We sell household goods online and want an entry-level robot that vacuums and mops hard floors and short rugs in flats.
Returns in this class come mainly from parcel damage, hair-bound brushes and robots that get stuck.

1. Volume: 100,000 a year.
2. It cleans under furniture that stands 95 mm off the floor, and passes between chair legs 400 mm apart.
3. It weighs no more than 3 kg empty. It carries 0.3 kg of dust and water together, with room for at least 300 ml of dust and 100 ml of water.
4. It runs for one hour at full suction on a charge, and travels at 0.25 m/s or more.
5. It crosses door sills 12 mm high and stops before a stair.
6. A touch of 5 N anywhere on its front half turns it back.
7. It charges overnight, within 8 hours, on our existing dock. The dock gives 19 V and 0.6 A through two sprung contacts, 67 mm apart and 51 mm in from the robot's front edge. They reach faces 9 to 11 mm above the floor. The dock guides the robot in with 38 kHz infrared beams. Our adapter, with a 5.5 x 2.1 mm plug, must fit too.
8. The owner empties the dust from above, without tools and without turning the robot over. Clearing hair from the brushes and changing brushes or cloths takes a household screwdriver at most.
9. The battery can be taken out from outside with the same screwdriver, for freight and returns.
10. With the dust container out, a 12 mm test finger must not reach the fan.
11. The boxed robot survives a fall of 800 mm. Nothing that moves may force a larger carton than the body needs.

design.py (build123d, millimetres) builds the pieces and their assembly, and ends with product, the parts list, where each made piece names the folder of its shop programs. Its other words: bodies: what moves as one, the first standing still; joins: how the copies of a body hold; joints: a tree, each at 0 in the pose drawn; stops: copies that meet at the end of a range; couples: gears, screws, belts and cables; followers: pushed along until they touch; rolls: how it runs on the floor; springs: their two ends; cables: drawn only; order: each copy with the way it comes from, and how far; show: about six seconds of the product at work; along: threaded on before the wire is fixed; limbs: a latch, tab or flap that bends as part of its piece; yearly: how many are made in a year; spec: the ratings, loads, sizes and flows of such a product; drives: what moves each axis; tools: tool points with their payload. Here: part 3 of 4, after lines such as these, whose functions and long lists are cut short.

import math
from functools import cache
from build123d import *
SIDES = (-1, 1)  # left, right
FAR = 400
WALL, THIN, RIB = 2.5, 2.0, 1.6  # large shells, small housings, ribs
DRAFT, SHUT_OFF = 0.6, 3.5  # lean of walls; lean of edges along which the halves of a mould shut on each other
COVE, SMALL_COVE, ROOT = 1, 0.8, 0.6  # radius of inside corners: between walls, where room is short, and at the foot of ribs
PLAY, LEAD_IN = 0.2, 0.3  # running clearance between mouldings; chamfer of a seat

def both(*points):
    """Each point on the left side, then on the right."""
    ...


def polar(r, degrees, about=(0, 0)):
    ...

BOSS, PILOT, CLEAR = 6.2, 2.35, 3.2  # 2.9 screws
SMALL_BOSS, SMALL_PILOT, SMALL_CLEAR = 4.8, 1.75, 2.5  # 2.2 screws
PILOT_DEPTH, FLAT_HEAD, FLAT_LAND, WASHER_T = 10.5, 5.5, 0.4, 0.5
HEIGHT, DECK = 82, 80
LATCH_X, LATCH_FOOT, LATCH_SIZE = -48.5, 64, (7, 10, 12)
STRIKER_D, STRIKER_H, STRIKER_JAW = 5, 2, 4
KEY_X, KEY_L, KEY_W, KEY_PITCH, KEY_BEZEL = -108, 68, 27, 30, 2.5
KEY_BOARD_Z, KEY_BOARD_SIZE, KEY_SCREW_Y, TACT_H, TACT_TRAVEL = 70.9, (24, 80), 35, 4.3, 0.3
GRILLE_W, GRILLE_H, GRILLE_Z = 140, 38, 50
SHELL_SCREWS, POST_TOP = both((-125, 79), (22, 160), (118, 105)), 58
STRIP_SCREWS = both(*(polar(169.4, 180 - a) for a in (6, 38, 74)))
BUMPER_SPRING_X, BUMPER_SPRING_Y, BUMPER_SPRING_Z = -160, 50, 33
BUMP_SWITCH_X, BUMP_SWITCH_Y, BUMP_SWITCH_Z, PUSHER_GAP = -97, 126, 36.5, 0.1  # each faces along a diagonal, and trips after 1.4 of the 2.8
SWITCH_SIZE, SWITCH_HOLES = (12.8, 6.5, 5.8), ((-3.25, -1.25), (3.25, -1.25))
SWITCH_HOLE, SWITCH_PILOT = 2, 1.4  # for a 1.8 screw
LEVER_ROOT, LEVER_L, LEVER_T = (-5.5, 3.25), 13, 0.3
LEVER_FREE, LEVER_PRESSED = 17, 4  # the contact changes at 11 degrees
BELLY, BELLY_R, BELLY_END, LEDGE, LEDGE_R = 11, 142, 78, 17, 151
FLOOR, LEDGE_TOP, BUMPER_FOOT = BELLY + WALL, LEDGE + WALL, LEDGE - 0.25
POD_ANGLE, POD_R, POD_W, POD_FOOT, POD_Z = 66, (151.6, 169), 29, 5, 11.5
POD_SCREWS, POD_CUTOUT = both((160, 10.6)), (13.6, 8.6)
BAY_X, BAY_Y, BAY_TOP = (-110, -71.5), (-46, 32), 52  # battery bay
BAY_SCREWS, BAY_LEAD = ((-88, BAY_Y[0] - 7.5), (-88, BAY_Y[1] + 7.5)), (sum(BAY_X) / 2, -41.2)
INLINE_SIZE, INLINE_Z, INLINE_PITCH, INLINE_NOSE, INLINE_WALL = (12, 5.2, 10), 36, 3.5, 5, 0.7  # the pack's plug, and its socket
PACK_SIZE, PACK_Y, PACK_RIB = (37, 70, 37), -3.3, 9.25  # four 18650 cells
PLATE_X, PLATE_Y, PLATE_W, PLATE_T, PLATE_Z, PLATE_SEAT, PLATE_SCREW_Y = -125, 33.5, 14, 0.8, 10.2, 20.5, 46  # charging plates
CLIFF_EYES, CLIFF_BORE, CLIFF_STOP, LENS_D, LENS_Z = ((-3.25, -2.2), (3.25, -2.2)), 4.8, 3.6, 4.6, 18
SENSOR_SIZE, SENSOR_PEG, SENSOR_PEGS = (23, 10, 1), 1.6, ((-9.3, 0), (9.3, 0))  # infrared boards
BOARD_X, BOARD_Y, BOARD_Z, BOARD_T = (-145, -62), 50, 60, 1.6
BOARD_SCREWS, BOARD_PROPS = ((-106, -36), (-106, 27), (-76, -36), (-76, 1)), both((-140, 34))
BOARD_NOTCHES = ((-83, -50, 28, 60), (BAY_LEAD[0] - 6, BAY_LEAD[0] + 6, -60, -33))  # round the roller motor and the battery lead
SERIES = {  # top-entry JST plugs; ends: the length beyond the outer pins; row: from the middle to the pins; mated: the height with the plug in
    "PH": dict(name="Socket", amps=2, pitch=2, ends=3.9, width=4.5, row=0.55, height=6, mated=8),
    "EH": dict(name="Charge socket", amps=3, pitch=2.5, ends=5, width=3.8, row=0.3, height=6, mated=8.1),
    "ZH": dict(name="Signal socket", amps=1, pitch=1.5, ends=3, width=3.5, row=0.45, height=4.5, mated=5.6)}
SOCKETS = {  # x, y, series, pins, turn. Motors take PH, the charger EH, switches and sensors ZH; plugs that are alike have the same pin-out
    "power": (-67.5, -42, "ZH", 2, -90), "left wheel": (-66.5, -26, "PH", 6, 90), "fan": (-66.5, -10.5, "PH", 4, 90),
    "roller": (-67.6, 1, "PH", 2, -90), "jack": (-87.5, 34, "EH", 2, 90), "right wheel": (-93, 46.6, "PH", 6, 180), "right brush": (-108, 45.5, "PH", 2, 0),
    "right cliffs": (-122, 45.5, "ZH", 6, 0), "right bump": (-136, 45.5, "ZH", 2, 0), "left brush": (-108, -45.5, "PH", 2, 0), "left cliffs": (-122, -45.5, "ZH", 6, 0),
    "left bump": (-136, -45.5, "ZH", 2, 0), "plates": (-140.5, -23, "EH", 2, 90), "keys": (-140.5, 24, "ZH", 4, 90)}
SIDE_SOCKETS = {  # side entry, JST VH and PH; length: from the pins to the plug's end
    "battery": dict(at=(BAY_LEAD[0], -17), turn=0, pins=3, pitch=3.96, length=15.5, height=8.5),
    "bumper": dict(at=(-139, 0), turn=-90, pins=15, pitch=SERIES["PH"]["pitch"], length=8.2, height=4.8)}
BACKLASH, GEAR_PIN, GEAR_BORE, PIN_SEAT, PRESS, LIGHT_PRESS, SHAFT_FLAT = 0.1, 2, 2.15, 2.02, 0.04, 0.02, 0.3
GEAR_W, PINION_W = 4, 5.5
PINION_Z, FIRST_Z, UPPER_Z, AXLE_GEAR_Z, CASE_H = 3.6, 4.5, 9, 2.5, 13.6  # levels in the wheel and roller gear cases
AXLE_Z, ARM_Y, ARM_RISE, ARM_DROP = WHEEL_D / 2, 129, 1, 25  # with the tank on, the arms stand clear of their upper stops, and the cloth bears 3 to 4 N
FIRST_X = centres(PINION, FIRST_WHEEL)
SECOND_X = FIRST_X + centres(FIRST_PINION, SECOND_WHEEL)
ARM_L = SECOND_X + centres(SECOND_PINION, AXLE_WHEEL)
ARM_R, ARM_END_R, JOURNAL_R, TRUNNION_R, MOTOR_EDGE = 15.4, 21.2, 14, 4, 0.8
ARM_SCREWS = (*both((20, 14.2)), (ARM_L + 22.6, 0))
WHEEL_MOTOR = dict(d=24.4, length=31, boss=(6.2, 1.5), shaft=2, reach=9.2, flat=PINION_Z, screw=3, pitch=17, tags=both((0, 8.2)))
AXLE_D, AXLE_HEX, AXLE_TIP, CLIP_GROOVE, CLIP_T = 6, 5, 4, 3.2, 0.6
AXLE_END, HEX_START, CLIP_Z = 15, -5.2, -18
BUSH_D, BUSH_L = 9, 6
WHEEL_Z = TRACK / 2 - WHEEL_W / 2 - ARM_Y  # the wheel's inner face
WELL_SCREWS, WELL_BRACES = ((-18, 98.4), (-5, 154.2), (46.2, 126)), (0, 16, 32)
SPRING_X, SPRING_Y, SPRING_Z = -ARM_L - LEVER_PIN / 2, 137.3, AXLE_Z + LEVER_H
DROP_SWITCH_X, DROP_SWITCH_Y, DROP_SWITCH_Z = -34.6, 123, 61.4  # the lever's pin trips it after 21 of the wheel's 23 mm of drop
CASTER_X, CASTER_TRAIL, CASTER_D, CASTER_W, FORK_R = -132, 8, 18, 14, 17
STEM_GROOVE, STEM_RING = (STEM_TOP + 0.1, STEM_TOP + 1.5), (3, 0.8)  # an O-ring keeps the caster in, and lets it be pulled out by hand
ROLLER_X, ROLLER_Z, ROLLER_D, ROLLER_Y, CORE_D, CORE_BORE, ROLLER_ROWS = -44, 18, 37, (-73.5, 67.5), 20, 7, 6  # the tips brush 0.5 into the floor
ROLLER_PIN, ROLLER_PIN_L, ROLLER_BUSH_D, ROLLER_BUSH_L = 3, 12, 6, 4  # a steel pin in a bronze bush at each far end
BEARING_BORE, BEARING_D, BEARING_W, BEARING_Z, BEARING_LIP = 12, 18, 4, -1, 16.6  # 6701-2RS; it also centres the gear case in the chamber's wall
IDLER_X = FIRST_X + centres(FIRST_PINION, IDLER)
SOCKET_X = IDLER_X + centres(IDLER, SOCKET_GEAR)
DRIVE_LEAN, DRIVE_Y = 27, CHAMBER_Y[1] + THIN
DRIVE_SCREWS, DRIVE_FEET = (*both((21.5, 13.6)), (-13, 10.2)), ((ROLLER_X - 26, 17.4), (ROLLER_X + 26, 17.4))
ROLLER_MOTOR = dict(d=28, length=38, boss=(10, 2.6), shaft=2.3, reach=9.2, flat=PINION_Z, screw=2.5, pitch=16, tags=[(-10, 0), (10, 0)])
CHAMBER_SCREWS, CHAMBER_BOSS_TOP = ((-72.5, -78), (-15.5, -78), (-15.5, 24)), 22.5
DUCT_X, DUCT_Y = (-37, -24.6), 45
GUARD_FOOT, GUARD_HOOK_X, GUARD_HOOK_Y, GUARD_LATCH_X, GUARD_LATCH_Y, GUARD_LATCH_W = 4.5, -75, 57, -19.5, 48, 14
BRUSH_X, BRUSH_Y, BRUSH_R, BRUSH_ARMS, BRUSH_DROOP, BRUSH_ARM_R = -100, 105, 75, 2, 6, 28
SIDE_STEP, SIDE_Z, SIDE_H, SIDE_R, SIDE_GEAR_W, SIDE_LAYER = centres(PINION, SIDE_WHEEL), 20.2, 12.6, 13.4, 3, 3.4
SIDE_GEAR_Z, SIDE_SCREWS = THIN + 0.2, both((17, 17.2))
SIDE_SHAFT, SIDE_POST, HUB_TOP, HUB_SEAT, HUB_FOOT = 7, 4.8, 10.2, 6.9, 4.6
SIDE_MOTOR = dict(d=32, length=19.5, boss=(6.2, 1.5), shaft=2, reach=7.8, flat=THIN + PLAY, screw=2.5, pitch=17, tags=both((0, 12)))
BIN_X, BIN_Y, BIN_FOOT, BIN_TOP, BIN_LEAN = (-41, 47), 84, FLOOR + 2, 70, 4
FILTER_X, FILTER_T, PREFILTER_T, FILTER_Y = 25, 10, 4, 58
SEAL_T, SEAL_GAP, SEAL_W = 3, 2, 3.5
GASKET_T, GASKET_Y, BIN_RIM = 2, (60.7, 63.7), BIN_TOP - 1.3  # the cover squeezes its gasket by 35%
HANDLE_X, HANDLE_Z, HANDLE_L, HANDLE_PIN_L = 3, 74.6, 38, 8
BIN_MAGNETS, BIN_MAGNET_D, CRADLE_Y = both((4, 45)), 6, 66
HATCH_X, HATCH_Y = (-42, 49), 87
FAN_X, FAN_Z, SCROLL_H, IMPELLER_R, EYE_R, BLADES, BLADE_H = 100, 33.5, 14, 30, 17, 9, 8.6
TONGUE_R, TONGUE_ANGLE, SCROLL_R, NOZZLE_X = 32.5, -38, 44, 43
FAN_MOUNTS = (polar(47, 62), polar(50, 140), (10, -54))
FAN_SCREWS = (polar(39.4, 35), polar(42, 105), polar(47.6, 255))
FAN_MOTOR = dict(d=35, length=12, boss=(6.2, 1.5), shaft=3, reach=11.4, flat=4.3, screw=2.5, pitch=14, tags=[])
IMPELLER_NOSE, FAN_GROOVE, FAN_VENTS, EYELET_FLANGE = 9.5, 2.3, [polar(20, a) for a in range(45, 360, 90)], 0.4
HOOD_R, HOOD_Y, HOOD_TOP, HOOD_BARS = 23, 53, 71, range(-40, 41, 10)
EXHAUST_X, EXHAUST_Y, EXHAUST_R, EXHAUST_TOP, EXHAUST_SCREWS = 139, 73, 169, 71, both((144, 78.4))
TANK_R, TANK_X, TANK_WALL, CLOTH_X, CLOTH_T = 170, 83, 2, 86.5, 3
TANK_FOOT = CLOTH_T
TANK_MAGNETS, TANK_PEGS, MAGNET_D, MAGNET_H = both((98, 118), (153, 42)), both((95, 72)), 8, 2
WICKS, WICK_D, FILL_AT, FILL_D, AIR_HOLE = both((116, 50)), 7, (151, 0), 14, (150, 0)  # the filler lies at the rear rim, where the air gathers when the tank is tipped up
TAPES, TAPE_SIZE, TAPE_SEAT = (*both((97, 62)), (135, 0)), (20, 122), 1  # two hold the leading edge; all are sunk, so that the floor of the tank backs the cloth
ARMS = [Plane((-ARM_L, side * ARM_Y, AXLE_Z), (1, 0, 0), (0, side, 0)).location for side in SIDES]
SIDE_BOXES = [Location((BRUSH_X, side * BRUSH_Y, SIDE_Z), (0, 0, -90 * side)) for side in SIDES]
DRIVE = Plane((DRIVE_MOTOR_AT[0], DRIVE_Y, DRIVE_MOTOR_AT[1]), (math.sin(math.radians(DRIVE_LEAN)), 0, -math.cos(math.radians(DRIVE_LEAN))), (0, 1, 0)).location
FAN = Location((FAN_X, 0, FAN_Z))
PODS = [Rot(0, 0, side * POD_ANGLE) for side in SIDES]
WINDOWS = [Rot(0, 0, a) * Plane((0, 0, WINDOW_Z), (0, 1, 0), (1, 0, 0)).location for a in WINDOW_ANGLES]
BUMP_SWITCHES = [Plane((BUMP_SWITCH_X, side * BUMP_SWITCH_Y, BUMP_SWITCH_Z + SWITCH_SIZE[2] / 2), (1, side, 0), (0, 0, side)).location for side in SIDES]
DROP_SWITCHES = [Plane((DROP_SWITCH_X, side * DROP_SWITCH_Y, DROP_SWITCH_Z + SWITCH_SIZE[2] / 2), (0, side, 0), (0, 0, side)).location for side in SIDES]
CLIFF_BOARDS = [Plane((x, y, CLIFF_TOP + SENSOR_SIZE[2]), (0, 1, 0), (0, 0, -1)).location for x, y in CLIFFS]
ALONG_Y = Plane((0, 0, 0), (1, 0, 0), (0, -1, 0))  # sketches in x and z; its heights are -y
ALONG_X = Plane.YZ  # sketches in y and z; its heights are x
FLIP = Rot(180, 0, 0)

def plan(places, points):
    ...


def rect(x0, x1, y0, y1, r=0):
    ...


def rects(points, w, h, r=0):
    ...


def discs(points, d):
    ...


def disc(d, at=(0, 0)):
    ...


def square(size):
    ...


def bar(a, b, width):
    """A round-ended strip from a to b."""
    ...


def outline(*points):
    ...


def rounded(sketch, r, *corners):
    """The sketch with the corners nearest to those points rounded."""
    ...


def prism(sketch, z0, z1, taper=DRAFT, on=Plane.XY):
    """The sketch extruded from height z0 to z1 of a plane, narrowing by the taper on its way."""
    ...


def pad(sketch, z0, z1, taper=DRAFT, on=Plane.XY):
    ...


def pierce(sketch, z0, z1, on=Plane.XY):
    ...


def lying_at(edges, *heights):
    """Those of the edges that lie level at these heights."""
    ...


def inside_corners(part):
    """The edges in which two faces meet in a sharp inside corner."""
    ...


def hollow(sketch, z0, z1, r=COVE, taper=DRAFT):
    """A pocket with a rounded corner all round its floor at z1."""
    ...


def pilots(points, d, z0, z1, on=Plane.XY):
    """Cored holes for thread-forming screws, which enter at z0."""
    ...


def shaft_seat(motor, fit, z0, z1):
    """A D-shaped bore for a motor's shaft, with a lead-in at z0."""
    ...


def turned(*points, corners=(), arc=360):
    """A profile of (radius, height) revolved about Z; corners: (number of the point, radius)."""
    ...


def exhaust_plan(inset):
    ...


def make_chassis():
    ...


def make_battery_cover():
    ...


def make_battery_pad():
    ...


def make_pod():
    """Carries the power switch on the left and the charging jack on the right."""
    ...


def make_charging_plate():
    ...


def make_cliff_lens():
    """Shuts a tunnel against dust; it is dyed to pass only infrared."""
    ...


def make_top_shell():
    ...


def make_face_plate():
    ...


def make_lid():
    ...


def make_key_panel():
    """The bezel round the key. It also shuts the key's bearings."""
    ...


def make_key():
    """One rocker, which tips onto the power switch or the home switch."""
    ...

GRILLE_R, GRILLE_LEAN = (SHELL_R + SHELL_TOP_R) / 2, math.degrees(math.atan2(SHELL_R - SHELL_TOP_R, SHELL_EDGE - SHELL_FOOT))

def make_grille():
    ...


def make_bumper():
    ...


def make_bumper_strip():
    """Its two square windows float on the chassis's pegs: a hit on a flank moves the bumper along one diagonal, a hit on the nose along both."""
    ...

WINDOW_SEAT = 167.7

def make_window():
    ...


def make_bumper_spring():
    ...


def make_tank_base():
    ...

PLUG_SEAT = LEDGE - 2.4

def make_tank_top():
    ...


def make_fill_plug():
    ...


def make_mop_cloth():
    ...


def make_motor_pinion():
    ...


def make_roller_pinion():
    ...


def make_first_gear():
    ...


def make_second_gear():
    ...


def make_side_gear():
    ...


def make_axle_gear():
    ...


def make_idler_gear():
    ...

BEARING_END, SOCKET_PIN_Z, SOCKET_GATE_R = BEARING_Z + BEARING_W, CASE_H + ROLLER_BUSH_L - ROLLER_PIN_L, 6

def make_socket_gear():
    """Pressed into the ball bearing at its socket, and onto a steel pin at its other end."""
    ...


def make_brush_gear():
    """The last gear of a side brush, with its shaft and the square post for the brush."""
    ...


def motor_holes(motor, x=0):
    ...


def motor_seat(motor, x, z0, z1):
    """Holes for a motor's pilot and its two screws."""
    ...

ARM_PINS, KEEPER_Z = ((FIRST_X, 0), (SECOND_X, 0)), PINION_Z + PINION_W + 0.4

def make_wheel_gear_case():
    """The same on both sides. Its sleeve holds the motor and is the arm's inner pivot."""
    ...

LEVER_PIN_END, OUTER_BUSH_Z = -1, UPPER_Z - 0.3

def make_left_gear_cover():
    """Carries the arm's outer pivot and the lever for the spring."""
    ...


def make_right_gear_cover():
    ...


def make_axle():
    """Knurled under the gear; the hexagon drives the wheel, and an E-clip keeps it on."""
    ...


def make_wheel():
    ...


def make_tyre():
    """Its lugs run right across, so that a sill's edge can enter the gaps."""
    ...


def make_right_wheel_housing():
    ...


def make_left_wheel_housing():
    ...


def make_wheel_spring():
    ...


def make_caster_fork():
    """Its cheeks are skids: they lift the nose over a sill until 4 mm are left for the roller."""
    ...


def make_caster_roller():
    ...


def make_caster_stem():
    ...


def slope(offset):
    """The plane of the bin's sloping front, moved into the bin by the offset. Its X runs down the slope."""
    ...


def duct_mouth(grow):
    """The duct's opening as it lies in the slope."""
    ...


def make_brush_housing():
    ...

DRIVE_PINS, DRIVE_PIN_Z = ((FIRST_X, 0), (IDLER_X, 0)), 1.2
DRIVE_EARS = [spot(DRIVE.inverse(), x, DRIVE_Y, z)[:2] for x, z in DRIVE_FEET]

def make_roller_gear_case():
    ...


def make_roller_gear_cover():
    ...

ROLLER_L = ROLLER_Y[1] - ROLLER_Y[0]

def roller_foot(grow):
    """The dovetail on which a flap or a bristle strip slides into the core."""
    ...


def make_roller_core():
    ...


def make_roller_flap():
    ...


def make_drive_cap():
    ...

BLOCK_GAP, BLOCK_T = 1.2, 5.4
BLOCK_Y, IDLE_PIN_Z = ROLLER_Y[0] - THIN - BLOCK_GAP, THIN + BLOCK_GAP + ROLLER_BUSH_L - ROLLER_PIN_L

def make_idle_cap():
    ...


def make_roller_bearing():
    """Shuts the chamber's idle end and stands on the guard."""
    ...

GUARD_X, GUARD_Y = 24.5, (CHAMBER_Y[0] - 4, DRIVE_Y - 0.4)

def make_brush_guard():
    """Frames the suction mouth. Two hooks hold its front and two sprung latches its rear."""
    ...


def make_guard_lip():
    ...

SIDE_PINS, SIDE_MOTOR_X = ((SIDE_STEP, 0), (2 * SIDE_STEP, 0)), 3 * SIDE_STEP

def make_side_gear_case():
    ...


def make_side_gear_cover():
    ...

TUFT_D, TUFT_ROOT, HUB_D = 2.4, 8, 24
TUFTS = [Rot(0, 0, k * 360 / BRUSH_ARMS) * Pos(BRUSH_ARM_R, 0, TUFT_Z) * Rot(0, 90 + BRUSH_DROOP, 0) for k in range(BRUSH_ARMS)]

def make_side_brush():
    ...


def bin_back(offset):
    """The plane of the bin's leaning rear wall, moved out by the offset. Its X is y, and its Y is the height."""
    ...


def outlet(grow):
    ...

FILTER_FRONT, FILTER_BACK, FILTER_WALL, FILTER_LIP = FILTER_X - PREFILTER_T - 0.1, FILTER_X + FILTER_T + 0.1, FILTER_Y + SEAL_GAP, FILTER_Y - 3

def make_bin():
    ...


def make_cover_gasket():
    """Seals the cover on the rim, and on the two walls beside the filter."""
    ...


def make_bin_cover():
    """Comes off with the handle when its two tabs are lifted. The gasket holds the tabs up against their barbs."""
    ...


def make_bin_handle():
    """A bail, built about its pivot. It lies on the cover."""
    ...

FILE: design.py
FLAP_X = (DUCT_X[0] * math.sqrt(2) - 2.4, DUCT_X[1] * math.sqrt(2) + 2)


def make_bin_flap():
    """Glued along its upper edge; the air stream lifts it."""
    with BuildPart() as p:
        pad(rect(*FLAP_X, -DUCT_Y - 2.5, DUCT_Y + 2.5, 1), 0, 0.5, 0)
    return p.part


FILTER_H = BIN_TOP - BIN_FOOT - THIN - 2 * SEAL_GAP


def make_prefilter():
    with BuildPart() as p:
        pad(rects([(0, 0)], 2 * FILTER_WALL, FILTER_H + 2 * SEAL_GAP, 1), 0, PREFILTER_T, 0)
    return p.part


def make_filter_seal():
    """Runs round the filter's frame; floor, walls and cover squeeze it by a third. Its sides follow the walls' draft."""
    x, y = FILTER_Y + SEAL_T, FILTER_H / 2 + SEAL_T
    spread = 2 * y * math.tan(math.radians(0.5))
    corners = (-x, -y), (x, -y), (x + spread, y), (-x - spread, y)
    with BuildPart() as p:
        pad(rounded(outline(*corners), 2, *corners) - rects([(0, 0)], 2 * FILTER_Y, FILTER_H), 0, SEAL_T, 0)
    return p.part


def make_inlet_seal():
    with BuildPart() as p:
        pad(duct_mouth(SEAL_W) - duct_mouth(0.3), 0, SEAL_T, 0)
    return p.part


def make_outlet_seal():
    with BuildPart() as p:
        pad(outlet(SEAL_W) - outlet(0.3), 0, SEAL_T, 0)
    return p.part


# Fan and ducts

TONGUE = polar(TONGUE_R, TONGUE_ANGLE)


def scroll_plan(grow, end=NOZZLE_X):
    """A spiral that widens counter-clockwise from the tongue to a nozzle facing the rear."""
    turn = 270 - TONGUE_ANGLE
    points = [polar(TONGUE_R + grow + (SCROLL_R - TONGUE_R) * k / 8, TONGUE_ANGLE + turn * k / 8) for k in range(9)]
    with BuildSketch() as s:
        with BuildLine():
            for k in range(0, 8, 2):
                ThreePointArc(points[k:k + 3])
            Polyline(points[-1], (0, TONGUE[1] - 4), points[0])
        make_face()
    return s.sketch + rect(0, end, -SCROLL_R - grow, TONGUE[1] + grow)


def make_fan_scroll():
    with BuildPart() as p:
        pad(scroll_plan(THIN) + discs(FAN_SCREWS, SMALL_BOSS + 0.6), 0, SCROLL_H)
        for at in FAN_MOUNTS:
            pad(bar(at, (at[0] / 2, at[1] / 2), 11), 0, THIN, 0)
        hollow(scroll_plan(0, NOZZLE_X + 5), SCROLL_H, THIN)
        motor_seat(FAN_MOTOR, 0, 0, THIN)
        pierce(discs(FAN_MOUNTS, 6), 0, THIN)
        pierce(discs(FAN_VENTS, 2.5), 0, THIN)  # draw cooling air past the motor
        pilots(FAN_SCREWS, SMALL_PILOT, SCROLL_H, THIN)
    return p.part


def hood_plan(inset, front):
    """From the bin's outlet to the fan's eye."""
    x, y, r = HATCH_X[1] + 5 - FAN_X, HOOD_Y - inset, HOOD_R - inset
    tangent = math.degrees(math.atan2(y, x) - math.acos(r / math.hypot(x, y)))
    with BuildSketch() as s:
        with BuildLine():
            ThreePointArc(polar(r, -tangent), (r, 0), polar(r, tangent))
            Polyline(polar(r, tangent), (x, y), (front, y), (front, -y), (x, -y), polar(r, -tangent))
        make_face()
    return s.sketch


def make_fan_cover():
    with BuildPart() as p:
        pad(scroll_plan(THIN) + discs(FAN_SCREWS, SMALL_BOSS + 1) + hood_plan(-1, BIN_X[1] + 0.4 - FAN_X), SCROLL_H, SCROLL_H + THIN, 0)
        pad((hood_plan(THIN + 0.2, -50) - hood_plan(THIN + 1.6, -51)) & rect(-44, FAR, -FAR, FAR), SCROLL_H + THIN, SCROLL_H + THIN + 1.5, 0)  # locates the hood
        pierce(disc(2 * EYE_R + 3.6) + discs(FAN_SCREWS, SMALL_CLEAR), SCROLL_H, SCROLL_H + THIN)
    return p.part


HOOD_FOOT = FAN_Z + SCROLL_H + THIN


def make_inlet_hood():
    at = Pos(FAN_X, 0)
    ahead = lambda offset: prism(square(FAR), 0, -40, 0, bin_back(offset - 0.3))
    with BuildPart() as p:
        pad(hood_plan(0, -60).moved(at), HOOD_FOOT, HOOD_TOP)
        chamfer(p.edges().group_by(Axis.Z)[-1], 1)
        add(ahead(SEAL_GAP), mode=Mode.SUBTRACT)
        with BuildPart(mode=Mode.SUBTRACT) as room:
            add(prism(hood_plan(THIN, -60).moved(at), HOOD_FOOT, HOOD_TOP - THIN) - ahead(SEAL_GAP + THIN))
            fillet(lying_at(room.edges(), HOOD_TOP - THIN), COVE)
        pierce(outlet(0) - rects([(y, 0) for y in HOOD_BARS], RIB, FAR), BIN_X[1] - 6, BIN_X[1] + 6, ALONG_X)  # the bars keep fingers from the impeller
    return p.part


IMPELLER_Z, DISC_T, BLADE_T = THIN + 0.8, 1.2, 1.5


def make_impeller():
    """Backward-curved blades on a disc; its cone covers the motor's screws."""
    nose, heel = IMPELLER_NOSE - IMPELLER_Z, FAN_MOTOR["flat"] - IMPELLER_Z
    with BuildSketch() as blade:
        with BuildLine():
            ThreePointArc(polar(EYE_R - 2, 0), polar(22.5, -29), polar(IMPELLER_R - 1, -52))
            offset(amount=BLADE_T / 2)
        make_face()
    with BuildPart() as p:
        add(turned((IMPELLER_R + 2, 0), (IMPELLER_R + 2, DISC_T), (13.5, DISC_T), (9.5, 4), (3.2, nose), (1, nose), (1, heel), (2.9, heel), (3, nose - 1.6), (9.4, 2.6), (12.8, 0)))
        vane = prism(blade.sketch, DISC_T, BLADE_H + 1.5, 0.8) - prism(disc(FAR) - disc(2 * EYE_R - 0.2), BLADE_H, HEIGHT, 0)  # its step centres the shroud
        add([vane.rotate(Axis.Z, k * 360 / BLADES) for k in range(BLADES)])
        fillet(lying_at(inside_corners(p.part), DISC_T).filter_by(lambda edge: not edge.is_closed), ROOT)
        add(turned((IMPELLER_R, 0), (IMPELLER_R - 0.2, 2 * DISC_T), (FAR, 2 * DISC_T), (FAR, 0)), mode=Mode.SUBTRACT)
        shaft_seat(FAN_MOTOR, LIGHT_PRESS, heel, nose)
    return p.part


def make_impeller_shroud():
    with BuildPart() as p:
        add(turned((EYE_R, 0), (IMPELLER_R, 0), (IMPELLER_R, DISC_T), (EYE_R + DISC_T, DISC_T), (EYE_R + DISC_T - 0.05, 4), (EYE_R + 0.05, 4), corners=[(0, 1), (3, 0.6)]))
    return p.part


def exhaust_notch():
    """The opening for the fan's nozzle."""
    return prism(rect(EXHAUST_X - 2, EXHAUST_X + 5, -SCROLL_R - THIN - 0.6, TONGUE[1] + THIN + 0.6), FAN_Z - PLAY, HOOD_FOOT + 0.4)


def exhaust_form():
    return prism(exhaust_plan(0), FAN_Z - PLAY, EXHAUST_TOP, SHUT_OFF) & prism(disc(2 * EXHAUST_R), FAN_Z - PLAY, EXHAUST_TOP)


def make_exhaust_duct():
    foot = FAN_Z - PLAY
    with BuildPart() as p:
        add(exhaust_form())
        for x, y in EXHAUST_SCREWS:
            pad(bar((x, y), (x, y * 0.9), BOSS + 1), foot, foot + THIN, 0)
        hollow(exhaust_plan(THIN), foot, EXHAUST_TOP - THIN, taper=SHUT_OFF)
        add(exhaust_notch(), mode=Mode.SUBTRACT)
        pierce(discs(EXHAUST_SCREWS, CLEAR), foot, foot + THIN)
    return p.part


# Circuit boards

def main_board_plan():
    shape = rect(*BOARD_X, -BOARD_Y, BOARD_Y, 3) - [rect(*notch, 2) for notch in BOARD_NOTCHES]
    return shape - discs(BOARD_SCREWS, CLEAR)


def key_board_plan():
    return rects([(0, 0)], *KEY_BOARD_SIZE, 2) - discs(both((0, KEY_SCREW_Y)), CLEAR)


def sensor_board_plan():
    return rects([(0, 0)], *SENSOR_SIZE[:2], 1) - discs(SENSOR_PEGS, SENSOR_PEG + 0.1)


def board(shape, thickness):
    with BuildPart() as p:
        pad(shape, 0, thickness, 0)
    return p.part


def make_main_board():
    (x, y), pitch = (SIDE_SOCKETS["battery"][key] for key in ("at", "pitch"))
    return board(main_board_plan() - discs([(x + k * pitch, y) for k in (-1, 0, 1)], 1.7), BOARD_T)  # with the holes for the battery's socket


def make_key_board():
    return board(key_board_plan(), BOARD_T)


def make_cliff_board():
    return board(sensor_board_plan(), SENSOR_SIZE[2])


def make_bumper_board():
    return board(sensor_board_plan(), SENSOR_SIZE[2])


# Bought parts

@cache
def make_screw(d, length, head, height, point):
    """A cross-recessed pan head on z = 0, the shank toward -z; point: length of the tip's cone."""
    tip = 0.3 if point > 1 else d / 2 - point
    with BuildPart() as p:
        add(turned((0, -length), (tip, -length), (d / 2, point - length), (d / 2, 0), (head / 2, 0), (head / 2, height * 0.55), (head * 0.32, height), (0, height)))
        pierce(rects([(0, 0)], d, d / 4) + rects([(0, 0)], d / 4, d), height * 0.4, height)
    return p.part


def tapping(d, length):
    return make_screw(d, length, 1.9 * d, 0.83 * d, 0.8 * d)


def make_flat_screw(d, length):  # ISO 7050
    with BuildPart() as p:
        add(turned((0, -length), (0.3, -length), (d / 2, 0.8 * d - length), (d / 2, -FLAT_LAND - (FLAT_HEAD - d) / 2), (FLAT_HEAD / 2, -FLAT_LAND), (FLAT_HEAD / 2, 0), (0, 0)))
        pierce(rects([(0, 0)], d, d / 4) + rects([(0, 0)], d / 4, d), -1.2, 0)
    return p.part


TAG_L = 2.5


def motor_can(motor):
    """The fixed part of a motor: its face on z = 0, with a pilot and two tapped holes."""
    with BuildPart() as p:
        pad(disc(motor["d"]), 0, -motor["length"], 0)
        fillet(p.edges().filter_by(GeomType.CIRCLE), MOTOR_EDGE)
        pad(disc(motor["boss"][0]), 0, motor["boss"][1], 0)
        if motor["tags"]:
            pad(rects(motor["tags"], 2, 0.5), -motor["length"], -motor["length"] - TAG_L, 0)
        pierce(disc(motor["shaft"] + 0.06), -FAR, FAR)
        pierce(discs(motor_holes(motor), motor["screw"]), -4, 0)
    return p.part


def motor_shaft(motor):
    """With a flat for the pinion or the impeller."""
    d = motor["shaft"]
    with BuildPart() as p:
        pad(disc(d), -motor["length"], motor["reach"], 0)
        pierce(rect(d / 2 - SHAFT_FLAT, d, -d, d), motor["flat"], motor["reach"])
    return p.part


def make_fan_rotor():
    """With a groove for the impeller's clip."""
    with BuildPart() as p:
        add(motor_shaft(FAN_MOTOR))
        pierce(disc(2 * FAN_GROOVE) - disc(FAN_GROOVE), IMPELLER_NOSE, IMPELLER_NOSE + CLIP_T + 0.05)
    return p.part


def make_wheel_motor():
    """With a Hall board and its socket on the tail."""
    tail = -WHEEL_MOTOR["length"]
    with BuildPart() as p:
        add(motor_can(WHEEL_MOTOR))
        pad(disc(22) - disc(4), tail - 1, tail - 2, 0)
        pad(rect(-10.5, -6.5, -5, 5) + rect(6, 8, -2, 2), tail - 2, tail - 5, 0)
    return p.part


def make_wheel_rotor():
    """With the encoder's magnet ring."""
    tail = -WHEEL_MOTOR["length"]
    with BuildPart() as p:
        add(motor_shaft(WHEEL_MOTOR))
        pad(disc(WHEEL_MOTOR["shaft"]), tail, tail - 3, 0)
        pad(disc(10), tail - 2.6, tail - 5, 0)
    return p.part

@cache
def rod(d, length, bore=0):
    """Pins, bushes, magnets and washers."""
    with BuildPart() as p:
        pad(disc(d), 0, length, 0)
        chamfer(p.edges().filter_by(GeomType.CIRCLE), 0.2)
        if bore:
            pierce(disc(bore), 0, length)
    return p.part


def make_clip(groove, outside):  # DIN 6799
    throat = 0.42 * groove
    with BuildPart() as p:
        pad(disc(outside) - disc(groove) - outline((0, throat), (1, throat), (4, throat + 0.8), (4, -throat - 0.8), (1, -throat), (0, -throat)), 0, CLIP_T, 0)
    return p.part


def make_o_ring(bore, cord):
    with BuildPart() as p:
        Torus((bore + cord) / 2, cord / 2)
    return p.part


def make_microswitch():
    w, h, t = SWITCH_SIZE
    with BuildPart() as p:
        pad(rects([(0, 0)], w, h), -t / 2, t / 2, 0)
        pad(rects([(x, -h / 2 - 1.5) for x in (-5, 0, 5)], 0.5, 3.2), -0.9, 0.9, 0)
        pierce(discs(SWITCH_HOLES, SWITCH_HOLE), -t, t)
    return p.part


def make_switch_lever():
    with BuildPart() as p:
        pad(rect(0, LEVER_L, 0, LEVER_T), -2, 2, 0)
    return p.part


def panel_part(face):
    """A snap-in body for the pod's cut-out; its bezel lies on z = 0, and a wing on each side catches behind the wall."""
    x = POD_CUTOUT[0] / 2 - 0.1
    wing = outline((x - 1.4, -8.5), (x, -8.5), (x, -5), (x + 0.5, -2.3), (x + 0.5, -1.9), (x, -1.8), (x, -0.4), (x - 0.6, -0.4), (x - 0.6, -7.4), (x - 1.4, -7.4))
    with BuildPart() as p:
        pad(rects([(0, 0)], 15, 10.4, 0.6), 0, 1.4, 0)
        pad(rects([(0, 0)], 2 * (x - 1.3), POD_CUTOUT[1] - PLAY), 0, -8.5, 0)
        pad(wing + wing.mirror(Plane.YZ), -2.5, 2.5, 0, ALONG_Y)
        pad(rects([(-2.5, 0), (2.5, 0)], 0.6, 3), -8.5, -12, 0)
        if face == "rocker":
            pad(outline((-5, 1.4), (5, 1.4), (5, 3.6), (0, 2.3), (-5, 2)), -3.4, 3.4, 0, ALONG_Y)
        else:
            pierce(disc(5.7) - disc(2), -7.5, 1.4)
    return p.part


def make_tact_switch():
    with BuildPart() as p:
        pad(square(6), 0, TACT_H - TACT_TRAVEL, 0)
        pierce(disc(3.5), TACT_H - 2 - TACT_TRAVEL, TACT_H)
    return p.part


@cache
def make_socket(series, pins):
    """A JST header with its plug in."""
    sizes = SERIES[series]
    row, width, height = sizes["pitch"] * (pins - 1), sizes["width"], sizes["height"]
    with BuildPart() as p:
        pad(rects([(0, 0)], row + sizes["ends"], width), 0, height, 0)
        pad(rects([(0, 0)], row + sizes["ends"] - 0.5, width - 1.1), height, sizes["mated"], 0)
        pierce(rects([(0, -width / 2)], row + 0.6, 1), 2.5, height)  # keyway
    return p.part


def make_side_socket(sizes):
    """A side-entry header with its plug in; the lead leaves toward -y."""
    half, length, height = (sizes["pins"] - 1) * sizes["pitch"] / 2, sizes["length"], sizes["height"]
    with BuildPart() as p:
        pad(rect(-half - 1.95, half + 1.95, 1.35, 2 - length), 0, height, 0)
        pad(rect(-half - 1.7, half + 1.7, 2 - length, -length), 0.3, height - 0.3, 0)
    return p.part


def inline_plan(inset):
    """Keyed by one round end."""
    width, depth = (size - 2 * inset for size in INLINE_SIZE[:2])
    return rounded(rects([(0, 0)], width, depth), depth / 2 - 0.2, *both((width, depth)))


def make_battery_socket():
    with BuildPart() as p:
        pad(inline_plan(0), 0, INLINE_SIZE[2], 0)
        pierce(inline_plan(INLINE_WALL), 0, INLINE_NOSE)
    return p.part


def make_battery_plug():
    with BuildPart() as p:
        pad(inline_plan(0), 0, -INLINE_SIZE[2], 0)
        pad(inline_plan(INLINE_WALL - PRESS / 2), 0, INLINE_NOSE, 0)
    return p.part


def make_latch():
    with BuildPart() as p:
        pad(rects([(0, 0)], *LATCH_SIZE[:2]), 0, LATCH_SIZE[2] - 1, 0)
        pierce(disc(4.05), 2, LATCH_SIZE[2])
    return p.part


def make_battery():
    """Four cells in shrink sleeve, with their protection board at one end."""
    with BuildPart() as p:
        pad(rects([(0, PACK_SIZE[2] / 2)], PACK_SIZE[0], PACK_SIZE[2], 9.2), -PACK_SIZE[1] / 2, PACK_SIZE[1] / 2, 0, ALONG_Y)
        fillet(p.edges().group_by(Axis.Y)[0] + p.edges().group_by(Axis.Y)[-1], 1.5)
    return p.part


def make_filter():
    """Pleated paper in a frame; it faces along z."""
    pleats, w = 28, 2 * FILTER_Y - 4
    folds = [(-w / 2 + k * w / (2 * pleats), 1 if k % 2 else FILTER_T - 1.6) for k in range(2 * pleats + 1)]
    with BuildPart() as p:
        pad(rects([(0, 0)], 2 * FILTER_Y, FILTER_H) - rects([(0, 0)], w, FILTER_H - 4), 0, FILTER_T, 0)
        pad(outline(*folds, *((x, z + 0.9) for x, z in folds[::-1])), 2 - FILTER_H / 2, FILTER_H / 2 - 2, 0, ALONG_Y)
    return p.part


def make_bristle_strip():
    tufts = 23
    with BuildPart() as p:
        pad(roller_foot(0), 0, ROLLER_L, 0)
        pad(rects([(0, (k + 0.5) * ROLLER_L / tufts) for k in range(tufts)], 1.6, 3.4), CORE_D / 2 - 0.5, ROLLER_D / 2, 0, ALONG_X)
    return p.part


def make_tuft():
    """A bundle of nylon bristles that fans out flat; it leaves its arm at z = 0."""
    length = BRUSH_R - BRUSH_ARM_R
    with BuildPart() as p:
        pad(disc(TUFT_D), 0.5 - TUFT_ROOT, 3, 0)
        for k in range(-2, 3):
            pad(outline((0.4 * k - 0.3, 2), (0.4 * k + 0.3, 2), (2.2 * k + 0.5, length), (2.2 * k - 0.5, length)), -0.4, 0.4, 0, ALONG_X)
    return p.part


def make_grommet():
    with BuildPart() as p:
        add(turned((2, -2), (4, -2), (4, 0), (3, 0), (3, THIN), (4, THIN), (4, THIN + 2), (2, THIN + 2)))
    return p.part


def make_eyelet():
    """Lets a screw clamp on its boss, and not on the grommet."""
    top = THIN + 2
    with BuildPart() as p:
        add(turned((CLEAR / 2, -2), (2, -2), (2, top), (3.5, top), (3.5, top + EYELET_FLANGE), (CLEAR / 2, top + EYELET_FLANGE)))
    return p.part


def make_tape():
    with BuildPart() as p:
        pad(rects([(0, 0)], *TAPE_SIZE, 2), 0, TAPE_SEAT / 2, 0)
    return p.part


def on(places, points, z=0, turn=Location()):
    """Places at points of each sub-assembly."""
    return [place * Pos(x, y, z) * turn for place in places for x, y in points]


def at(points, z, turn=Location()):
    return on([Location()], points, z, turn)


ROLLER = DRIVE * Pos(SOCKET_X, 0, ROLLER_Y[0] - DRIVE_Y)
WHEELS = on(ARMS, [(ARM_L, 0)], WHEEL_Z)
BRUSHES = [Location((BRUSH_X, side * BRUSH_Y, 0), (0, 0, 45 * side)) for side in SIDES]
BUMPER_BOARDS = on(WINDOWS, [(0, 0)], WINDOW_SEAT - SENSOR_SIZE[2])
SIDE_MOTORS = on(SIDE_BOXES, [(SIDE_MOTOR_X, 0)], SIDE_H + THIN, FLIP)
CASTER_AXLE = Pos(CASTER_X + CASTER_TRAIL, 0, CASTER_D / 2) * ALONG_Y.location
POD_FACES = [place * Pos(POD_R[1], 0, POD_Z) * ALONG_X.location for place in PODS]
INLINE = Pos(BAY_LEAD[0], BAY_Y[0], BELLY + 1) * Rot(-0.5, 0, 0) * Pos(0, INLINE_SIZE[1] / 2, INLINE_Z - BELLY - 1)  # on the bay's drafted wall
FILTERS = Pos(FILTER_X, 0, (BIN_FOOT + THIN + BIN_TOP) / 2) * ALONG_X.location
RAMP = (GUARD_X - 18, BELLY - THIN - GUARD_FOOT)  # run and rise of the guard's rear ramp
LIP = Plane((ROLLER_X + GUARD_X, 0, BELLY - THIN), (-RAMP[0], 0, -RAMP[1]), (RAMP[1], 0, -RAMP[0])).location * Pos(1, 0, 0)
SIDE_PLUGS = {name: Location((*sizes["at"], BOARD_Z + BOARD_T), (0, 0, sizes["turn"])) for name, sizes in SIDE_SOCKETS.items()}
SOCKET_KINDS = [(series, pins) for _, _, series, pins, _ in SOCKETS.values()]


def socket_name(series, pins):
    return f"{SERIES[series]['name']} {pins}-pin"


def sockets(*kind):
    return [Location((x, y, BOARD_Z + BOARD_T), (0, 0, turn)) * make_socket(*kind) for x, y, series, pins, turn in SOCKETS.values() if (series, pins) == kind]


# Screws by size and by what they fasten; each stands on the face that its head bears on
SCREWS = {
    "Screw 2.9x8": {"plates": at(both((PLATE_X, PLATE_SCREW_Y)), PLATE_SEAT + PLATE_T), "main board": at(BOARD_SCREWS, BOARD_Z + BOARD_T), "key board": at(both((KEY_X, KEY_SCREW_Y)), KEY_BOARD_Z, FLIP)},
    "Screw 2.9x9.5": {"wheel housings": at(both(*WELL_SCREWS), AXLE_Z + THIN), "roller drive": on([DRIVE], DRIVE_EARS, THIN),
                      "exhaust": at(EXHAUST_SCREWS, FAN_Z - PLAY + THIN), "shell": at(SHELL_SCREWS, POST_TOP - THIN, FLIP)},
    "Flat screw 2.9x9.5": {"brush housing": at(CHAMBER_SCREWS, BELLY, FLIP), "strip": at(STRIP_SCREWS, BUMPER_FOOT - THIN, FLIP), "battery": at(BAY_SCREWS, BELLY, FLIP)},
    "Screw 2.9x13": {"side boxes": on(SIDE_BOXES, SIDE_SCREWS, SIDE_H + THIN), "fan": on([FAN], FAN_MOUNTS, 2 * THIN + EYELET_FLANGE)},
    "Screw 2.2x9.5": {"arms": on(ARMS, ARM_SCREWS, CASE_H + THIN), "roller cover": on([DRIVE], DRIVE_SCREWS, CASE_H + THIN), "fan cover": on([FAN], FAN_SCREWS, SCROLL_H + THIN),
                      "pods": on(PODS, POD_SCREWS, LEDGE_TOP), "brushes": on(BRUSHES, [(0, 0)], HUB_SEAT - WASHER_T, FLIP)},
    "Screw 1.8x12": {"bump switches": at(plan(BUMP_SWITCHES, SWITCH_HOLES[1:]), BUMP_SWITCH_Z + SWITCH_SIZE[2]), "drop switches": at(plan(DROP_SWITCHES, SWITCH_HOLES[1:]), DROP_SWITCH_Z + SWITCH_SIZE[2])},
    "Screw M3x5": {"wheel motors": on(ARMS, motor_holes(WHEEL_MOTOR), THIN)},
    "Screw M2.5x5": {"roller motor": on([DRIVE], motor_holes(ROLLER_MOTOR), THIN), "side motors": on(SIDE_BOXES, motor_holes(SIDE_MOTOR, SIDE_MOTOR_X), SIDE_H, FLIP), "fan motor": on([FAN], motor_holes(FAN_MOTOR), THIN)},
}


def copies(piece, places):
    return [place * piece for place in places]


def screwed(name, screw):
    return copies(screw, [place for places in SCREWS[name].values() for place in places])


if __name__ == "__main__":
    first_gear, motor_pinion, magnet = make_first_gear(), make_motor_pinion(), rod(MAGNET_D, MAGNET_H)
    rows = [ROLLER * Rot(0, 0, k * 360 / ROLLER_ROWS) for k in range(ROLLER_ROWS)]
    assembly = Compound(children=[
        Location() * make_chassis(),  # Chassis-1
        Location() * make_top_shell(),  # Top shell-1
        Location() * make_face_plate(),  # Face plate-1
        Location() * make_lid(),  # Lid-1
        Pos(LATCH_X, 0, DECK - STRIKER_H) * rod(STRIKER_D, STRIKER_H),  # Lid magnet-1
        Pos(LATCH_X, 0, LATCH_FOOT) * make_latch(),  # Push latch-1
        Pos(LATCH_X, 0, LATCH_FOOT + 2) * rod(4, LATCH_SIZE[2]),  # Latch plunger-1
        Pos(KEY_X, 0, 0) * make_key_panel(),  # Key panel-1
        Pos(KEY_X, 0, 0) * make_key(),  # Key-1
        Pos(KEY_X, 0, KEY_BOARD_Z) * make_key_board(),  # Key board-1
        *copies(make_tact_switch(), at(both((KEY_X, KEY_PITCH / 2)), KEY_BOARD_Z + BOARD_T)),  # Key switch
        *copies(rod(3.4, 2), at(both((KEY_X, KEY_PITCH / 2)), KEY_BOARD_Z + BOARD_T + TACT_H - 2)),  # Switch button
        Pos(GRILLE_R, 0, GRILLE_Z) * Rot(0, -GRILLE_LEAN, 0) * Pos(-GRILLE_R, 0, 0) * ALONG_X.location * make_grille(),  # Grille-1
        Location() * make_bumper(),  # Bumper-1
        Location() * make_bumper_strip(),  # Bumper strip-1
        *copies(make_window(), WINDOWS),  # Window
        *copies(make_bumper_spring(), at(both((BUMPER_SPRING_X, BUMPER_SPRING_Y)), BUMPER_SPRING_Z, ALONG_X.location)),  # Bumper spring
        *copies(make_microswitch(), BUMP_SWITCHES + DROP_SWITCHES),  # Microswitch
        *copies(make_switch_lever(), on(BUMP_SWITCHES + DROP_SWITCHES, [LEVER_ROOT], 0, Rot(0, 0, LEVER_FREE))),  # Switch lever
        *copies(make_cliff_lens(), at(plan(CLIFF_BOARDS, CLIFF_EYES), LENS_Z)),  # Cliff lens
        *copies(make_cliff_board(), CLIFF_BOARDS),  # Cliff board
        *copies(make_bumper_board(), BUMPER_BOARDS),  # Bumper board
        Pos(0, 0, BOARD_Z) * make_main_board(),  # Main board-1
        *sockets("PH", 2),  # Socket 2-pin
        *sockets("PH", 4),  # Socket 4-pin
        *sockets("PH", 6),  # Socket 6-pin
        *sockets("EH", 2),  # Charge socket 2-pin
        *sockets("ZH", 2),  # Signal socket 2-pin
        *sockets("ZH", 4),  # Signal socket 4-pin
        *sockets("ZH", 6),  # Signal socket 6-pin
        SIDE_PLUGS["battery"] * make_side_socket(SIDE_SOCKETS["battery"]),  # Socket 3-pin-1
        SIDE_PLUGS["bumper"] * make_side_socket(SIDE_SOCKETS["bumper"]),  # Socket 15-pin-1
        Pos(sum(BAY_X) / 2, PACK_Y, FLOOR + 0.2) * make_battery(),  # Battery-1
        INLINE * make_battery_socket(),  # Battery socket-1
        INLINE * make_battery_plug(),  # Battery plug-1
        Pos(sum(BAY_X) / 2, PACK_Y, BAY_TOP - 2) * make_battery_pad(),  # Battery pad-1
        Location() * make_battery_cover(),  # Battery cover-1
        *copies(make_charging_plate(), [Location((PLATE_X, side * PLATE_Y, PLATE_Z), (0, 0, 90 - 90 * side)) for side in SIDES]),  # Charging plate
        *copies(make_pod(), PODS),  # Pod
        POD_FACES[0] * panel_part("rocker"),  # Power switch-1
        POD_FACES[1] * panel_part("jack"),  # Charging jack-1
        *copies(make_wheel_gear_case(), ARMS),  # Wheel gear case
        ARMS[0] * make_left_gear_cover(),  # Left gear cover-1
        ARMS[1] * make_right_gear_cover(),  # Right gear cover-1
        *copies(make_wheel_motor(), ARMS),  # Wheel motor
        *copies(make_wheel_rotor(), ARMS),  # Wheel motor rotor
        *copies(motor_pinion, on(ARMS, [(0, 0)], PINION_Z + PINION_W, FLIP) + on(SIDE_BOXES, [(SIDE_MOTOR_X, 0)], SIDE_H - PLAY - PINION_W)),  # Motor pinion
        *copies(first_gear, on([*ARMS, DRIVE], [(FIRST_X, 0)], FIRST_Z)),  # First gear
        *copies(make_second_gear(), on(ARMS, [(SECOND_X, 0)], UPPER_Z + GEAR_W, FLIP)),  # Second gear
        *copies(make_axle_gear(), on(ARMS, [(ARM_L, 0)], AXLE_GEAR_Z)),  # Axle gear
        *copies(rod(GEAR_PIN, 16), on(ARMS, ARM_PINS)),  # Gear pin
        *copies(rod(BUSH_D, BUSH_L, AXLE_D + 0.02), on(ARMS, [(ARM_L, 0)], AXLE_GEAR_Z - PLAY - BUSH_L) + on(ARMS, [(ARM_L, 0)], OUTER_BUSH_Z)),  # Axle bush
        *copies(make_axle(), on(ARMS, [(ARM_L, 0)])),  # Axle
        *copies(make_wheel(), WHEELS),  # Wheel
        *copies(make_tyre(), WHEELS),  # Tyre
        *copies(make_clip(CLIP_GROOVE, 7), on(ARMS, [(ARM_L, 0)], CLIP_Z - CLIP_T - 0.07)),  # E-clip
        Location() * make_left_wheel_housing(),  # Left wheel housing-1
        Location() * make_right_wheel_housing(),  # Right wheel housing-1
        *copies(make_wheel_spring(), at(both((SPRING_X, SPRING_Y)), SPRING_Z, ALONG_X.location)),  # Wheel spring
        Pos(CASTER_X, 0, 0) * make_caster_fork(),  # Caster fork-1
        Pos(CASTER_X, 0, 0) * make_caster_stem(),  # Caster stem-1
        Pos(CASTER_X, 0, STEM_GROOVE[0] + STEM_RING[1] / 2) * make_o_ring(*STEM_RING),  # Caster ring-1
        CASTER_AXLE * make_caster_roller(),  # Caster roller-1
        CASTER_AXLE * Pos(0, 0, -10) * rod(GEAR_PIN, 20),  # Caster pin-1
        Location() * make_brush_housing(),  # Brush housing-1
        DRIVE * make_roller_gear_case(),  # Roller gear case-1
        DRIVE * make_roller_gear_cover(),  # Roller gear cover-1
        DRIVE * motor_can(ROLLER_MOTOR),  # Roller motor-1
        DRIVE * motor_shaft(ROLLER_MOTOR),  # Roller motor rotor-1
        DRIVE * Pos(0, 0, PINION_Z + PINION_W) * FLIP * make_roller_pinion(),  # Roller pinion-1
        DRIVE * Pos(IDLER_X, 0, UPPER_Z) * make_idler_gear(),  # Idler gear-1
        DRIVE * Pos(SOCKET_X, 0, 0) * make_socket_gear(),  # Socket gear-1
        DRIVE * Pos(SOCKET_X, 0, BEARING_Z) * rod(BEARING_BORE + 1.8, BEARING_W, BEARING_BORE),  # Bearing inner ring-1
        DRIVE * Pos(SOCKET_X, 0, BEARING_Z) * rod(BEARING_D, BEARING_W, BEARING_BORE + 1.9),  # Bearing outer ring-1
        *copies(rod(ROLLER_PIN, ROLLER_PIN_L), [ROLLER * FLIP * Pos(0, 0, IDLE_PIN_Z), DRIVE * Pos(SOCKET_X, 0, SOCKET_PIN_Z)]),  # Roller pin
        *copies(rod(ROLLER_BUSH_D, ROLLER_BUSH_L, ROLLER_PIN + 0.04), [ROLLER * FLIP * Pos(0, 0, THIN + BLOCK_GAP), DRIVE * Pos(SOCKET_X, 0, CASE_H)]),  # Roller bush
        ROLLER * make_roller_core(),  # Roller core-1
        *copies(make_roller_flap(), rows[::2]),  # Roller flap
        *copies(make_bristle_strip(), rows[1::2]),  # Bristle strip
        ROLLER * Pos(0, 0, ROLLER_L) * make_drive_cap(),  # Drive cap-1
        ROLLER * FLIP * make_idle_cap(),  # Idle cap-1
        ROLLER * Pos(0, 0, -THIN - 1) * rod(14, 1, ROLLER_PIN),  # Felt washer-1
        Pos(ROLLER_X, BLOCK_Y, ROLLER_Z) * ALONG_Y.location * make_roller_bearing(),  # Roller bearing-1
        Location() * make_brush_guard(),  # Brush guard-1
        LIP * make_guard_lip(),  # Guard lip-1
        *copies(make_side_gear_case(), SIDE_BOXES),  # Side gear case
        *copies(make_side_gear_cover(), SIDE_BOXES),  # Side gear cover
        *copies(motor_can(SIDE_MOTOR), SIDE_MOTORS),  # Side motor
        *copies(motor_shaft(SIDE_MOTOR), SIDE_MOTORS),  # Side motor rotor
        *copies(rod(GEAR_PIN, 14), on(SIDE_BOXES, SIDE_PINS) + on([DRIVE], DRIVE_PINS, DRIVE_PIN_Z)),  # Short gear pin
        *copies(make_side_gear(), [box * Pos(x, y, SIDE_GEAR_Z + SIDE_GEAR_W + k * SIDE_LAYER) * FLIP for box in SIDE_BOXES for k, (x, y) in enumerate(SIDE_PINS, 1)]),  # Side gear
        *copies(make_brush_gear(), on(BRUSHES, [(0, 0)], SIDE_Z + SIDE_GEAR_Z)),  # Brush gear
        *copies(make_side_brush(), BRUSHES),  # Side brush
        *copies(rod(7, WASHER_T, CLEAR), on(BRUSHES, [(0, 0)], HUB_SEAT - WASHER_T)),  # Brush washer
        *copies(make_tuft(), [brush * tuft for brush in BRUSHES for tuft in TUFTS]),  # Bristle tuft
        Location() * make_bin(),  # Bin-1
        Location() * make_bin_cover(),  # Bin cover-1
        Pos(0, 0, BIN_TOP - GASKET_T) * make_cover_gasket(),  # Cover gasket-1
        Pos(HANDLE_X, 0, HANDLE_Z) * make_bin_handle(),  # Bin handle-1
        *copies(rod(GEAR_PIN, HANDLE_PIN_L), [Pos(HANDLE_X, side * BIN_Y, HANDLE_Z) * Rot(90 * side, 0, 0) for side in SIDES]),  # Handle pin
        slope(THIN).location * make_bin_flap(),  # Bin flap-1
        FILTERS * Pos(0, 0, -PREFILTER_T) * make_prefilter(),  # Pre-filter-1
        FILTERS * make_filter(),  # Pleated filter-1
        FILTERS * Pos(0, 0, (FILTER_T - SEAL_T) / 2) * make_filter_seal(),  # Filter seal-1
        *copies(rod(BIN_MAGNET_D, MAGNET_H), at(BIN_MAGNETS, BIN_FOOT - MAGNET_H) + at(BIN_MAGNETS, BIN_FOOT)),  # Bin magnet
        slope(-SEAL_GAP).location * make_inlet_seal(),  # Inlet seal-1
        bin_back(SEAL_GAP - 0.3 - SEAL_T).location * make_outlet_seal(),  # Outlet seal-1
        FAN * make_fan_scroll(),  # Fan scroll-1
        FAN * make_fan_cover(),  # Fan cover-1
        Location() * make_inlet_hood(),  # Inlet hood-1
        FAN * motor_can(FAN_MOTOR),  # Fan motor-1
        FAN * make_fan_rotor(),  # Fan motor rotor-1
        FAN * Pos(0, 0, IMPELLER_Z) * make_impeller(),  # Impeller-1
        FAN * Pos(0, 0, IMPELLER_Z + BLADE_H) * make_impeller_shroud(),  # Impeller shroud-1
        *copies(make_grommet(), on([FAN], FAN_MOUNTS)),  # Fan grommet
        *copies(make_eyelet(), on([FAN], FAN_MOUNTS)),  # Fan eyelet
        FAN * Pos(0, 0, IMPELLER_NOSE + 0.02) * make_clip(FAN_GROOVE, 6),  # Impeller clip-1
        Location() * make_exhaust_duct(),  # Exhaust duct-1
        Location() * make_tank_base(),  # Tank base-1
        Location() * make_tank_top(),  # Tank top-1
        Pos(*FILL_AT, PLUG_SEAT) * make_fill_plug(),  # Fill plug-1
        *copies(rod(WICK_D, 4.5), at(WICKS, CLOTH_T - 0.3)),  # Wick
        *copies(magnet, at(TANK_MAGNETS, LEDGE) + at(TANK_MAGNETS, LEDGE - MAGNET_H)),  # Tank magnet
        *copies(make_tape(), at(TAPES, TANK_FOOT + TAPE_SEAT / 2)),  # Hook tape
        *copies(make_tape(), at(TAPES, CLOTH_T)),  # Loop tape
        Location() * make_mop_cloth(),  # Mop cloth-1
        *screwed("Screw 2.9x8", tapping(2.9, 8)),  # Screw 2.9x8
        *screwed("Screw 2.9x9.5", tapping(2.9, 9.5)),  # Screw 2.9x9.5
        *screwed("Screw 2.9x13", tapping(2.9, 13)),  # Screw 2.9x13
        *screwed("Flat screw 2.9x9.5", make_flat_screw(2.9, 9.5)),  # Flat screw 2.9x9.5
        *screwed("Screw 2.2x9.5", tapping(2.2, 9.5)),  # Screw 2.2x9.5
        *screwed("Screw 1.8x12", tapping(1.8, 12)),  # Screw 1.8x12
        *screwed("Screw M3x5", make_screw(3, 5, 5.6, 2.4, 0.35)),  # Screw M3x5
        *screwed("Screw M2.5x5", make_screw(2.5, 5, 5, 2.1, 0.3)),  # Screw M2.5x5
    ])


# The product

HANDS = ("left", "right")
UP, DOWN, FORWARD, REARWARD, LEFT, RIGHT = [0, 0, 1], [0, 0, -1], [-1, 0, 0], [1, 0, 0], [0, -1, 0], [0, 1, 0]
WHITE, BLACK, GREY, IVORY = "#f6f5f8 plastic", "#17171a plastic", "#4a4c52 plastic", "#ece8da plastic"
POM = "acetal (POM)"


def named(name, *numbers):
    return [f"{name}-{k}" for k in numbers]


def screws(job, hand=None):
    """The screws that fasten one thing; with a hand, those of the left (0) or the right (1) side."""
    for name, jobs in SCREWS.items():
        first = 1
        for key, places in jobs.items():
            if key == job:
                found = named(name, *range(first, first + len(places)))
                return found if hand is None else found[hand * len(found) // 2:][:len(found) // 2]
            first += len(places)


def made(material, finish, *names, **more):
    return {name: {"folder": name.lower().replace(" ", "_").replace("-", ""), "material": material, "finish": finish, **more} for name in names}


def motor(name, sold_as, sizes, grams):
    holes = [{"male": False, "d": sizes["screw"], "pitch": 0.5 if sizes["screw"] == 3 else 0.45, "from": [x, y, 0], "to": [x, y, -4]} for x, y in motor_holes(sizes)]
    return {name: {"bought": sold_as, "finish": "zinc steel", "material": "steel", "grams": grams, "threads": holes},
            f"{name} rotor": {"bought": sold_as, "finish": "steel", "material": "steel"}}


MICROSWITCH, TOUCH_LATCH, TAPE = "lever microswitch 12.8 x 6.5 x 5.8, 30 V 0.1 A", "magnetic push-push latch 7 x 10", "hook and loop tape 20 mm"
TACT_SWITCH = "tact switch 6 x 6 x 4.3, 24 V 50 mA"
pieces = {
    **made("ABS", WHITE, "Top shell", "Face plate", "Grille", "Bumper"), **made("PC-ABS", WHITE, "Lid"),
    **made("ABS", BLACK, "Chassis", "Bumper strip", "Battery cover", "Pod", "Left wheel housing", "Right wheel housing", "Brush housing", "Fan scroll", "Fan cover"),
    **made("ABS", GREY, "Wheel", "Brush guard", "Inlet hood", "Exhaust duct", "Bin handle", "Roller core"),
    **made("PA6-GF30", GREY, "Wheel gear case", "Left gear cover", "Right gear cover", "Roller gear case", "Roller gear cover", "Side gear case", "Side gear cover"),
    **made("ABS", "clear", "Bin", "Bin cover"),
    **made("PC", "#a9a6bb translucent plastic", "Tank base", "Tank top"),
    **made("PC", WHITE, "Key panel", "Key"), **made("PC", "#120d14 plastic", "Window", "Cliff lens"), **made("PC", "#8d9096 plastic", "Impeller", "Impeller shroud"),

    **made(POM, IVORY, "Motor pinion", "Roller pinion", "First gear", "Second gear", "Axle gear", "Idler gear", "Socket gear", "Side gear", "Brush gear", "Drive cap", "Idle cap", "Roller bearing", "Caster roller"),
    **made(POM, BLACK, "Caster fork"),
    **made("TPU", GREY, "Side brush"), **made("TPE", "#d9622b rubber", "Roller flap"),
    **made("rubber NR", "black rubber", "Tyre"), **made("silicone", "grey rubber", "Fill plug"), **made("rubber EPDM", "grey rubber", "Guard lip", "Bin flap"),
    **made("foam", "dark grey foam", "Pre-filter", "Filter seal", "Cover gasket", "Inlet seal", "Outlet seal", "Battery pad"), **made("felt", "#dcdde4 felt", "Mop cloth"),
    **made("cold-heading steel C10C", "nickel", "Axle", "Caster stem"), **made("spring steel", "steel", "Wheel spring", "Bumper spring"), **made("brass C260", "nickel", "Charging plate"),
    **made("FR4", "green", "Main board", "Key board", "Cliff board", "Bumper board"),
    **motor("Wheel motor", "DC motor 370, 12 V 3 W, with Hall encoder", WHEEL_MOTOR, 60),
    **motor("Roller motor", "DC motor 385, 14.4 V 9 W", ROLLER_MOTOR, 80),
    **motor("Side motor", "DC motor 500, 14.4 V 1 W", SIDE_MOTOR, 44),
    **motor("Fan motor", "brushless fan motor 14.4 V 15 W, with driver and two ball bearings", FAN_MOTOR, 58),
    "Battery": {"bought": "lithium-ion battery pack 4S 18650, 14.4 V 2600 mAh, with 10 A protection board and thermistor", "finish": "#1f58c9 plastic", "grams": 195},
    **{f"Battery {half}": {"bought": f"in-line {half} MR30, 3-pin, 15 A", "finish": "#d9c02b plastic", "material": "PA6", "grams": 1} for half in ("plug", "socket")},
    "Microswitch": {"bought": MICROSWITCH, "finish": "black plastic", "grams": 0.6},
    "Switch lever": {"bought": MICROSWITCH, "finish": "steel", "material": "stainless spring steel 301", "grams": 0.1},
    "Key switch": {"bought": TACT_SWITCH, "finish": "black plastic", "grams": 0.3}, "Switch button": {"bought": TACT_SWITCH, "finish": "black plastic", "material": "PA6"},
    "Power switch": {"bought": "snap-in rocker switch KCD11, 15 x 10, 30 V 6 A", "finish": "black plastic", "material": "PA6", "grams": 2},
    "Charging jack": {"bought": "snap-in DC jack 5.5 x 2.1, 24 V 2 A", "finish": "black plastic", "material": "PA6", "grams": 2},
    **{socket_name(series, pins): {"bought": f"JST {series} {pins}-pin socket and plug, {SERIES[series]['amps']} A", "finish": IVORY, "grams": round(0.075 * SERIES[series]["pitch"] * pins, 2)} for series, pins in SOCKET_KINDS},
    "Socket 3-pin": {"bought": "JST VH 3-pin side-entry socket and plug, 10 A", "finish": IVORY, "grams": 2},
    "Socket 15-pin": {"bought": "JST PH 15-pin side-entry socket and plug, 2 A", "finish": IVORY, "grams": 2},
    "Push latch": {"bought": TOUCH_LATCH, "finish": "black plastic", "grams": 1}, "Latch plunger": {"bought": TOUCH_LATCH, "finish": "steel", "material": "steel", "grams": 1},
    "Lid magnet": {"bought": "MAGNET 5x2"}, "Bin magnet": {"bought": "MAGNET 6x2"}, "Tank magnet": {"bought": "MAGNET 8x2"},
    "Gear pin": {"bought": "ISO2338 2x16"}, "Short gear pin": {"bought": "ISO2338 2x14"}, "Brush washer": {"bought": "ISO7089 M3"}, "Impeller clip": {"bought": "DIN6799 2.3"},
    # These two pins are drawn without their knurls, which bite 0.1 into the plastic
    "Caster pin": {"bought": "knurled pin 2 x 20", "finish": "steel", "material": "stainless steel 304"}, "Handle pin": {"bought": "knurled pin 2 x 8", "finish": "steel", "material": "stainless steel 304"},
    "Axle bush": {"bought": "sintered bronze bush 6 x 9 x 6", "finish": "bronze", "material": "sintered bronze", "grams": 1.4}, "E-clip": {"bought": "DIN6799 3.2"},
    "Roller bush": {"bought": "sintered bronze bush 3 x 6 x 4", "finish": "bronze", "material": "sintered bronze", "grams": 0.6}, "Roller pin": {"bought": "ISO2338 3x12"},
    **{f"Bearing {ring} ring": {"bought": "sealed ball bearing 6701-2RS, 12 x 18 x 4", "finish": "steel", "material": "steel", "grams": grams} for ring, grams in (("inner", 1.1), ("outer", 2))},
    "Caster ring": {"bought": "ORING 3x0.8"},
    "Bristle strip": {"bought": "nylon strip brush, 141 long", "finish": "black plastic", "material": "PA6", "flexible": True, "grams": 2},
    "Bristle tuft": {"bought": "nylon bristle tuft 2.4 x 55", "finish": "#8a8a90 plastic", "material": "PA6", "flexible": True, "grams": 0.2},
    "Felt washer": {"bought": "felt washer 3 x 14 x 1", "finish": "grey felt", "material": "felt", "grams": 0.1},
    "Pleated filter": {"bought": "pleated HEPA filter 116 x 48.5 x 10", "finish": "white paper", "material": "filter paper", "grams": 12},
    "Fan grommet": {"bought": "rubber grommet 4 x 6 x 8", "finish": "black rubber", "material": "rubber", "grams": 0.3},
    "Fan eyelet": {"bought": "flanged brass eyelet 3.2 x 4 x 6", "finish": "brass", "material": "brass"},
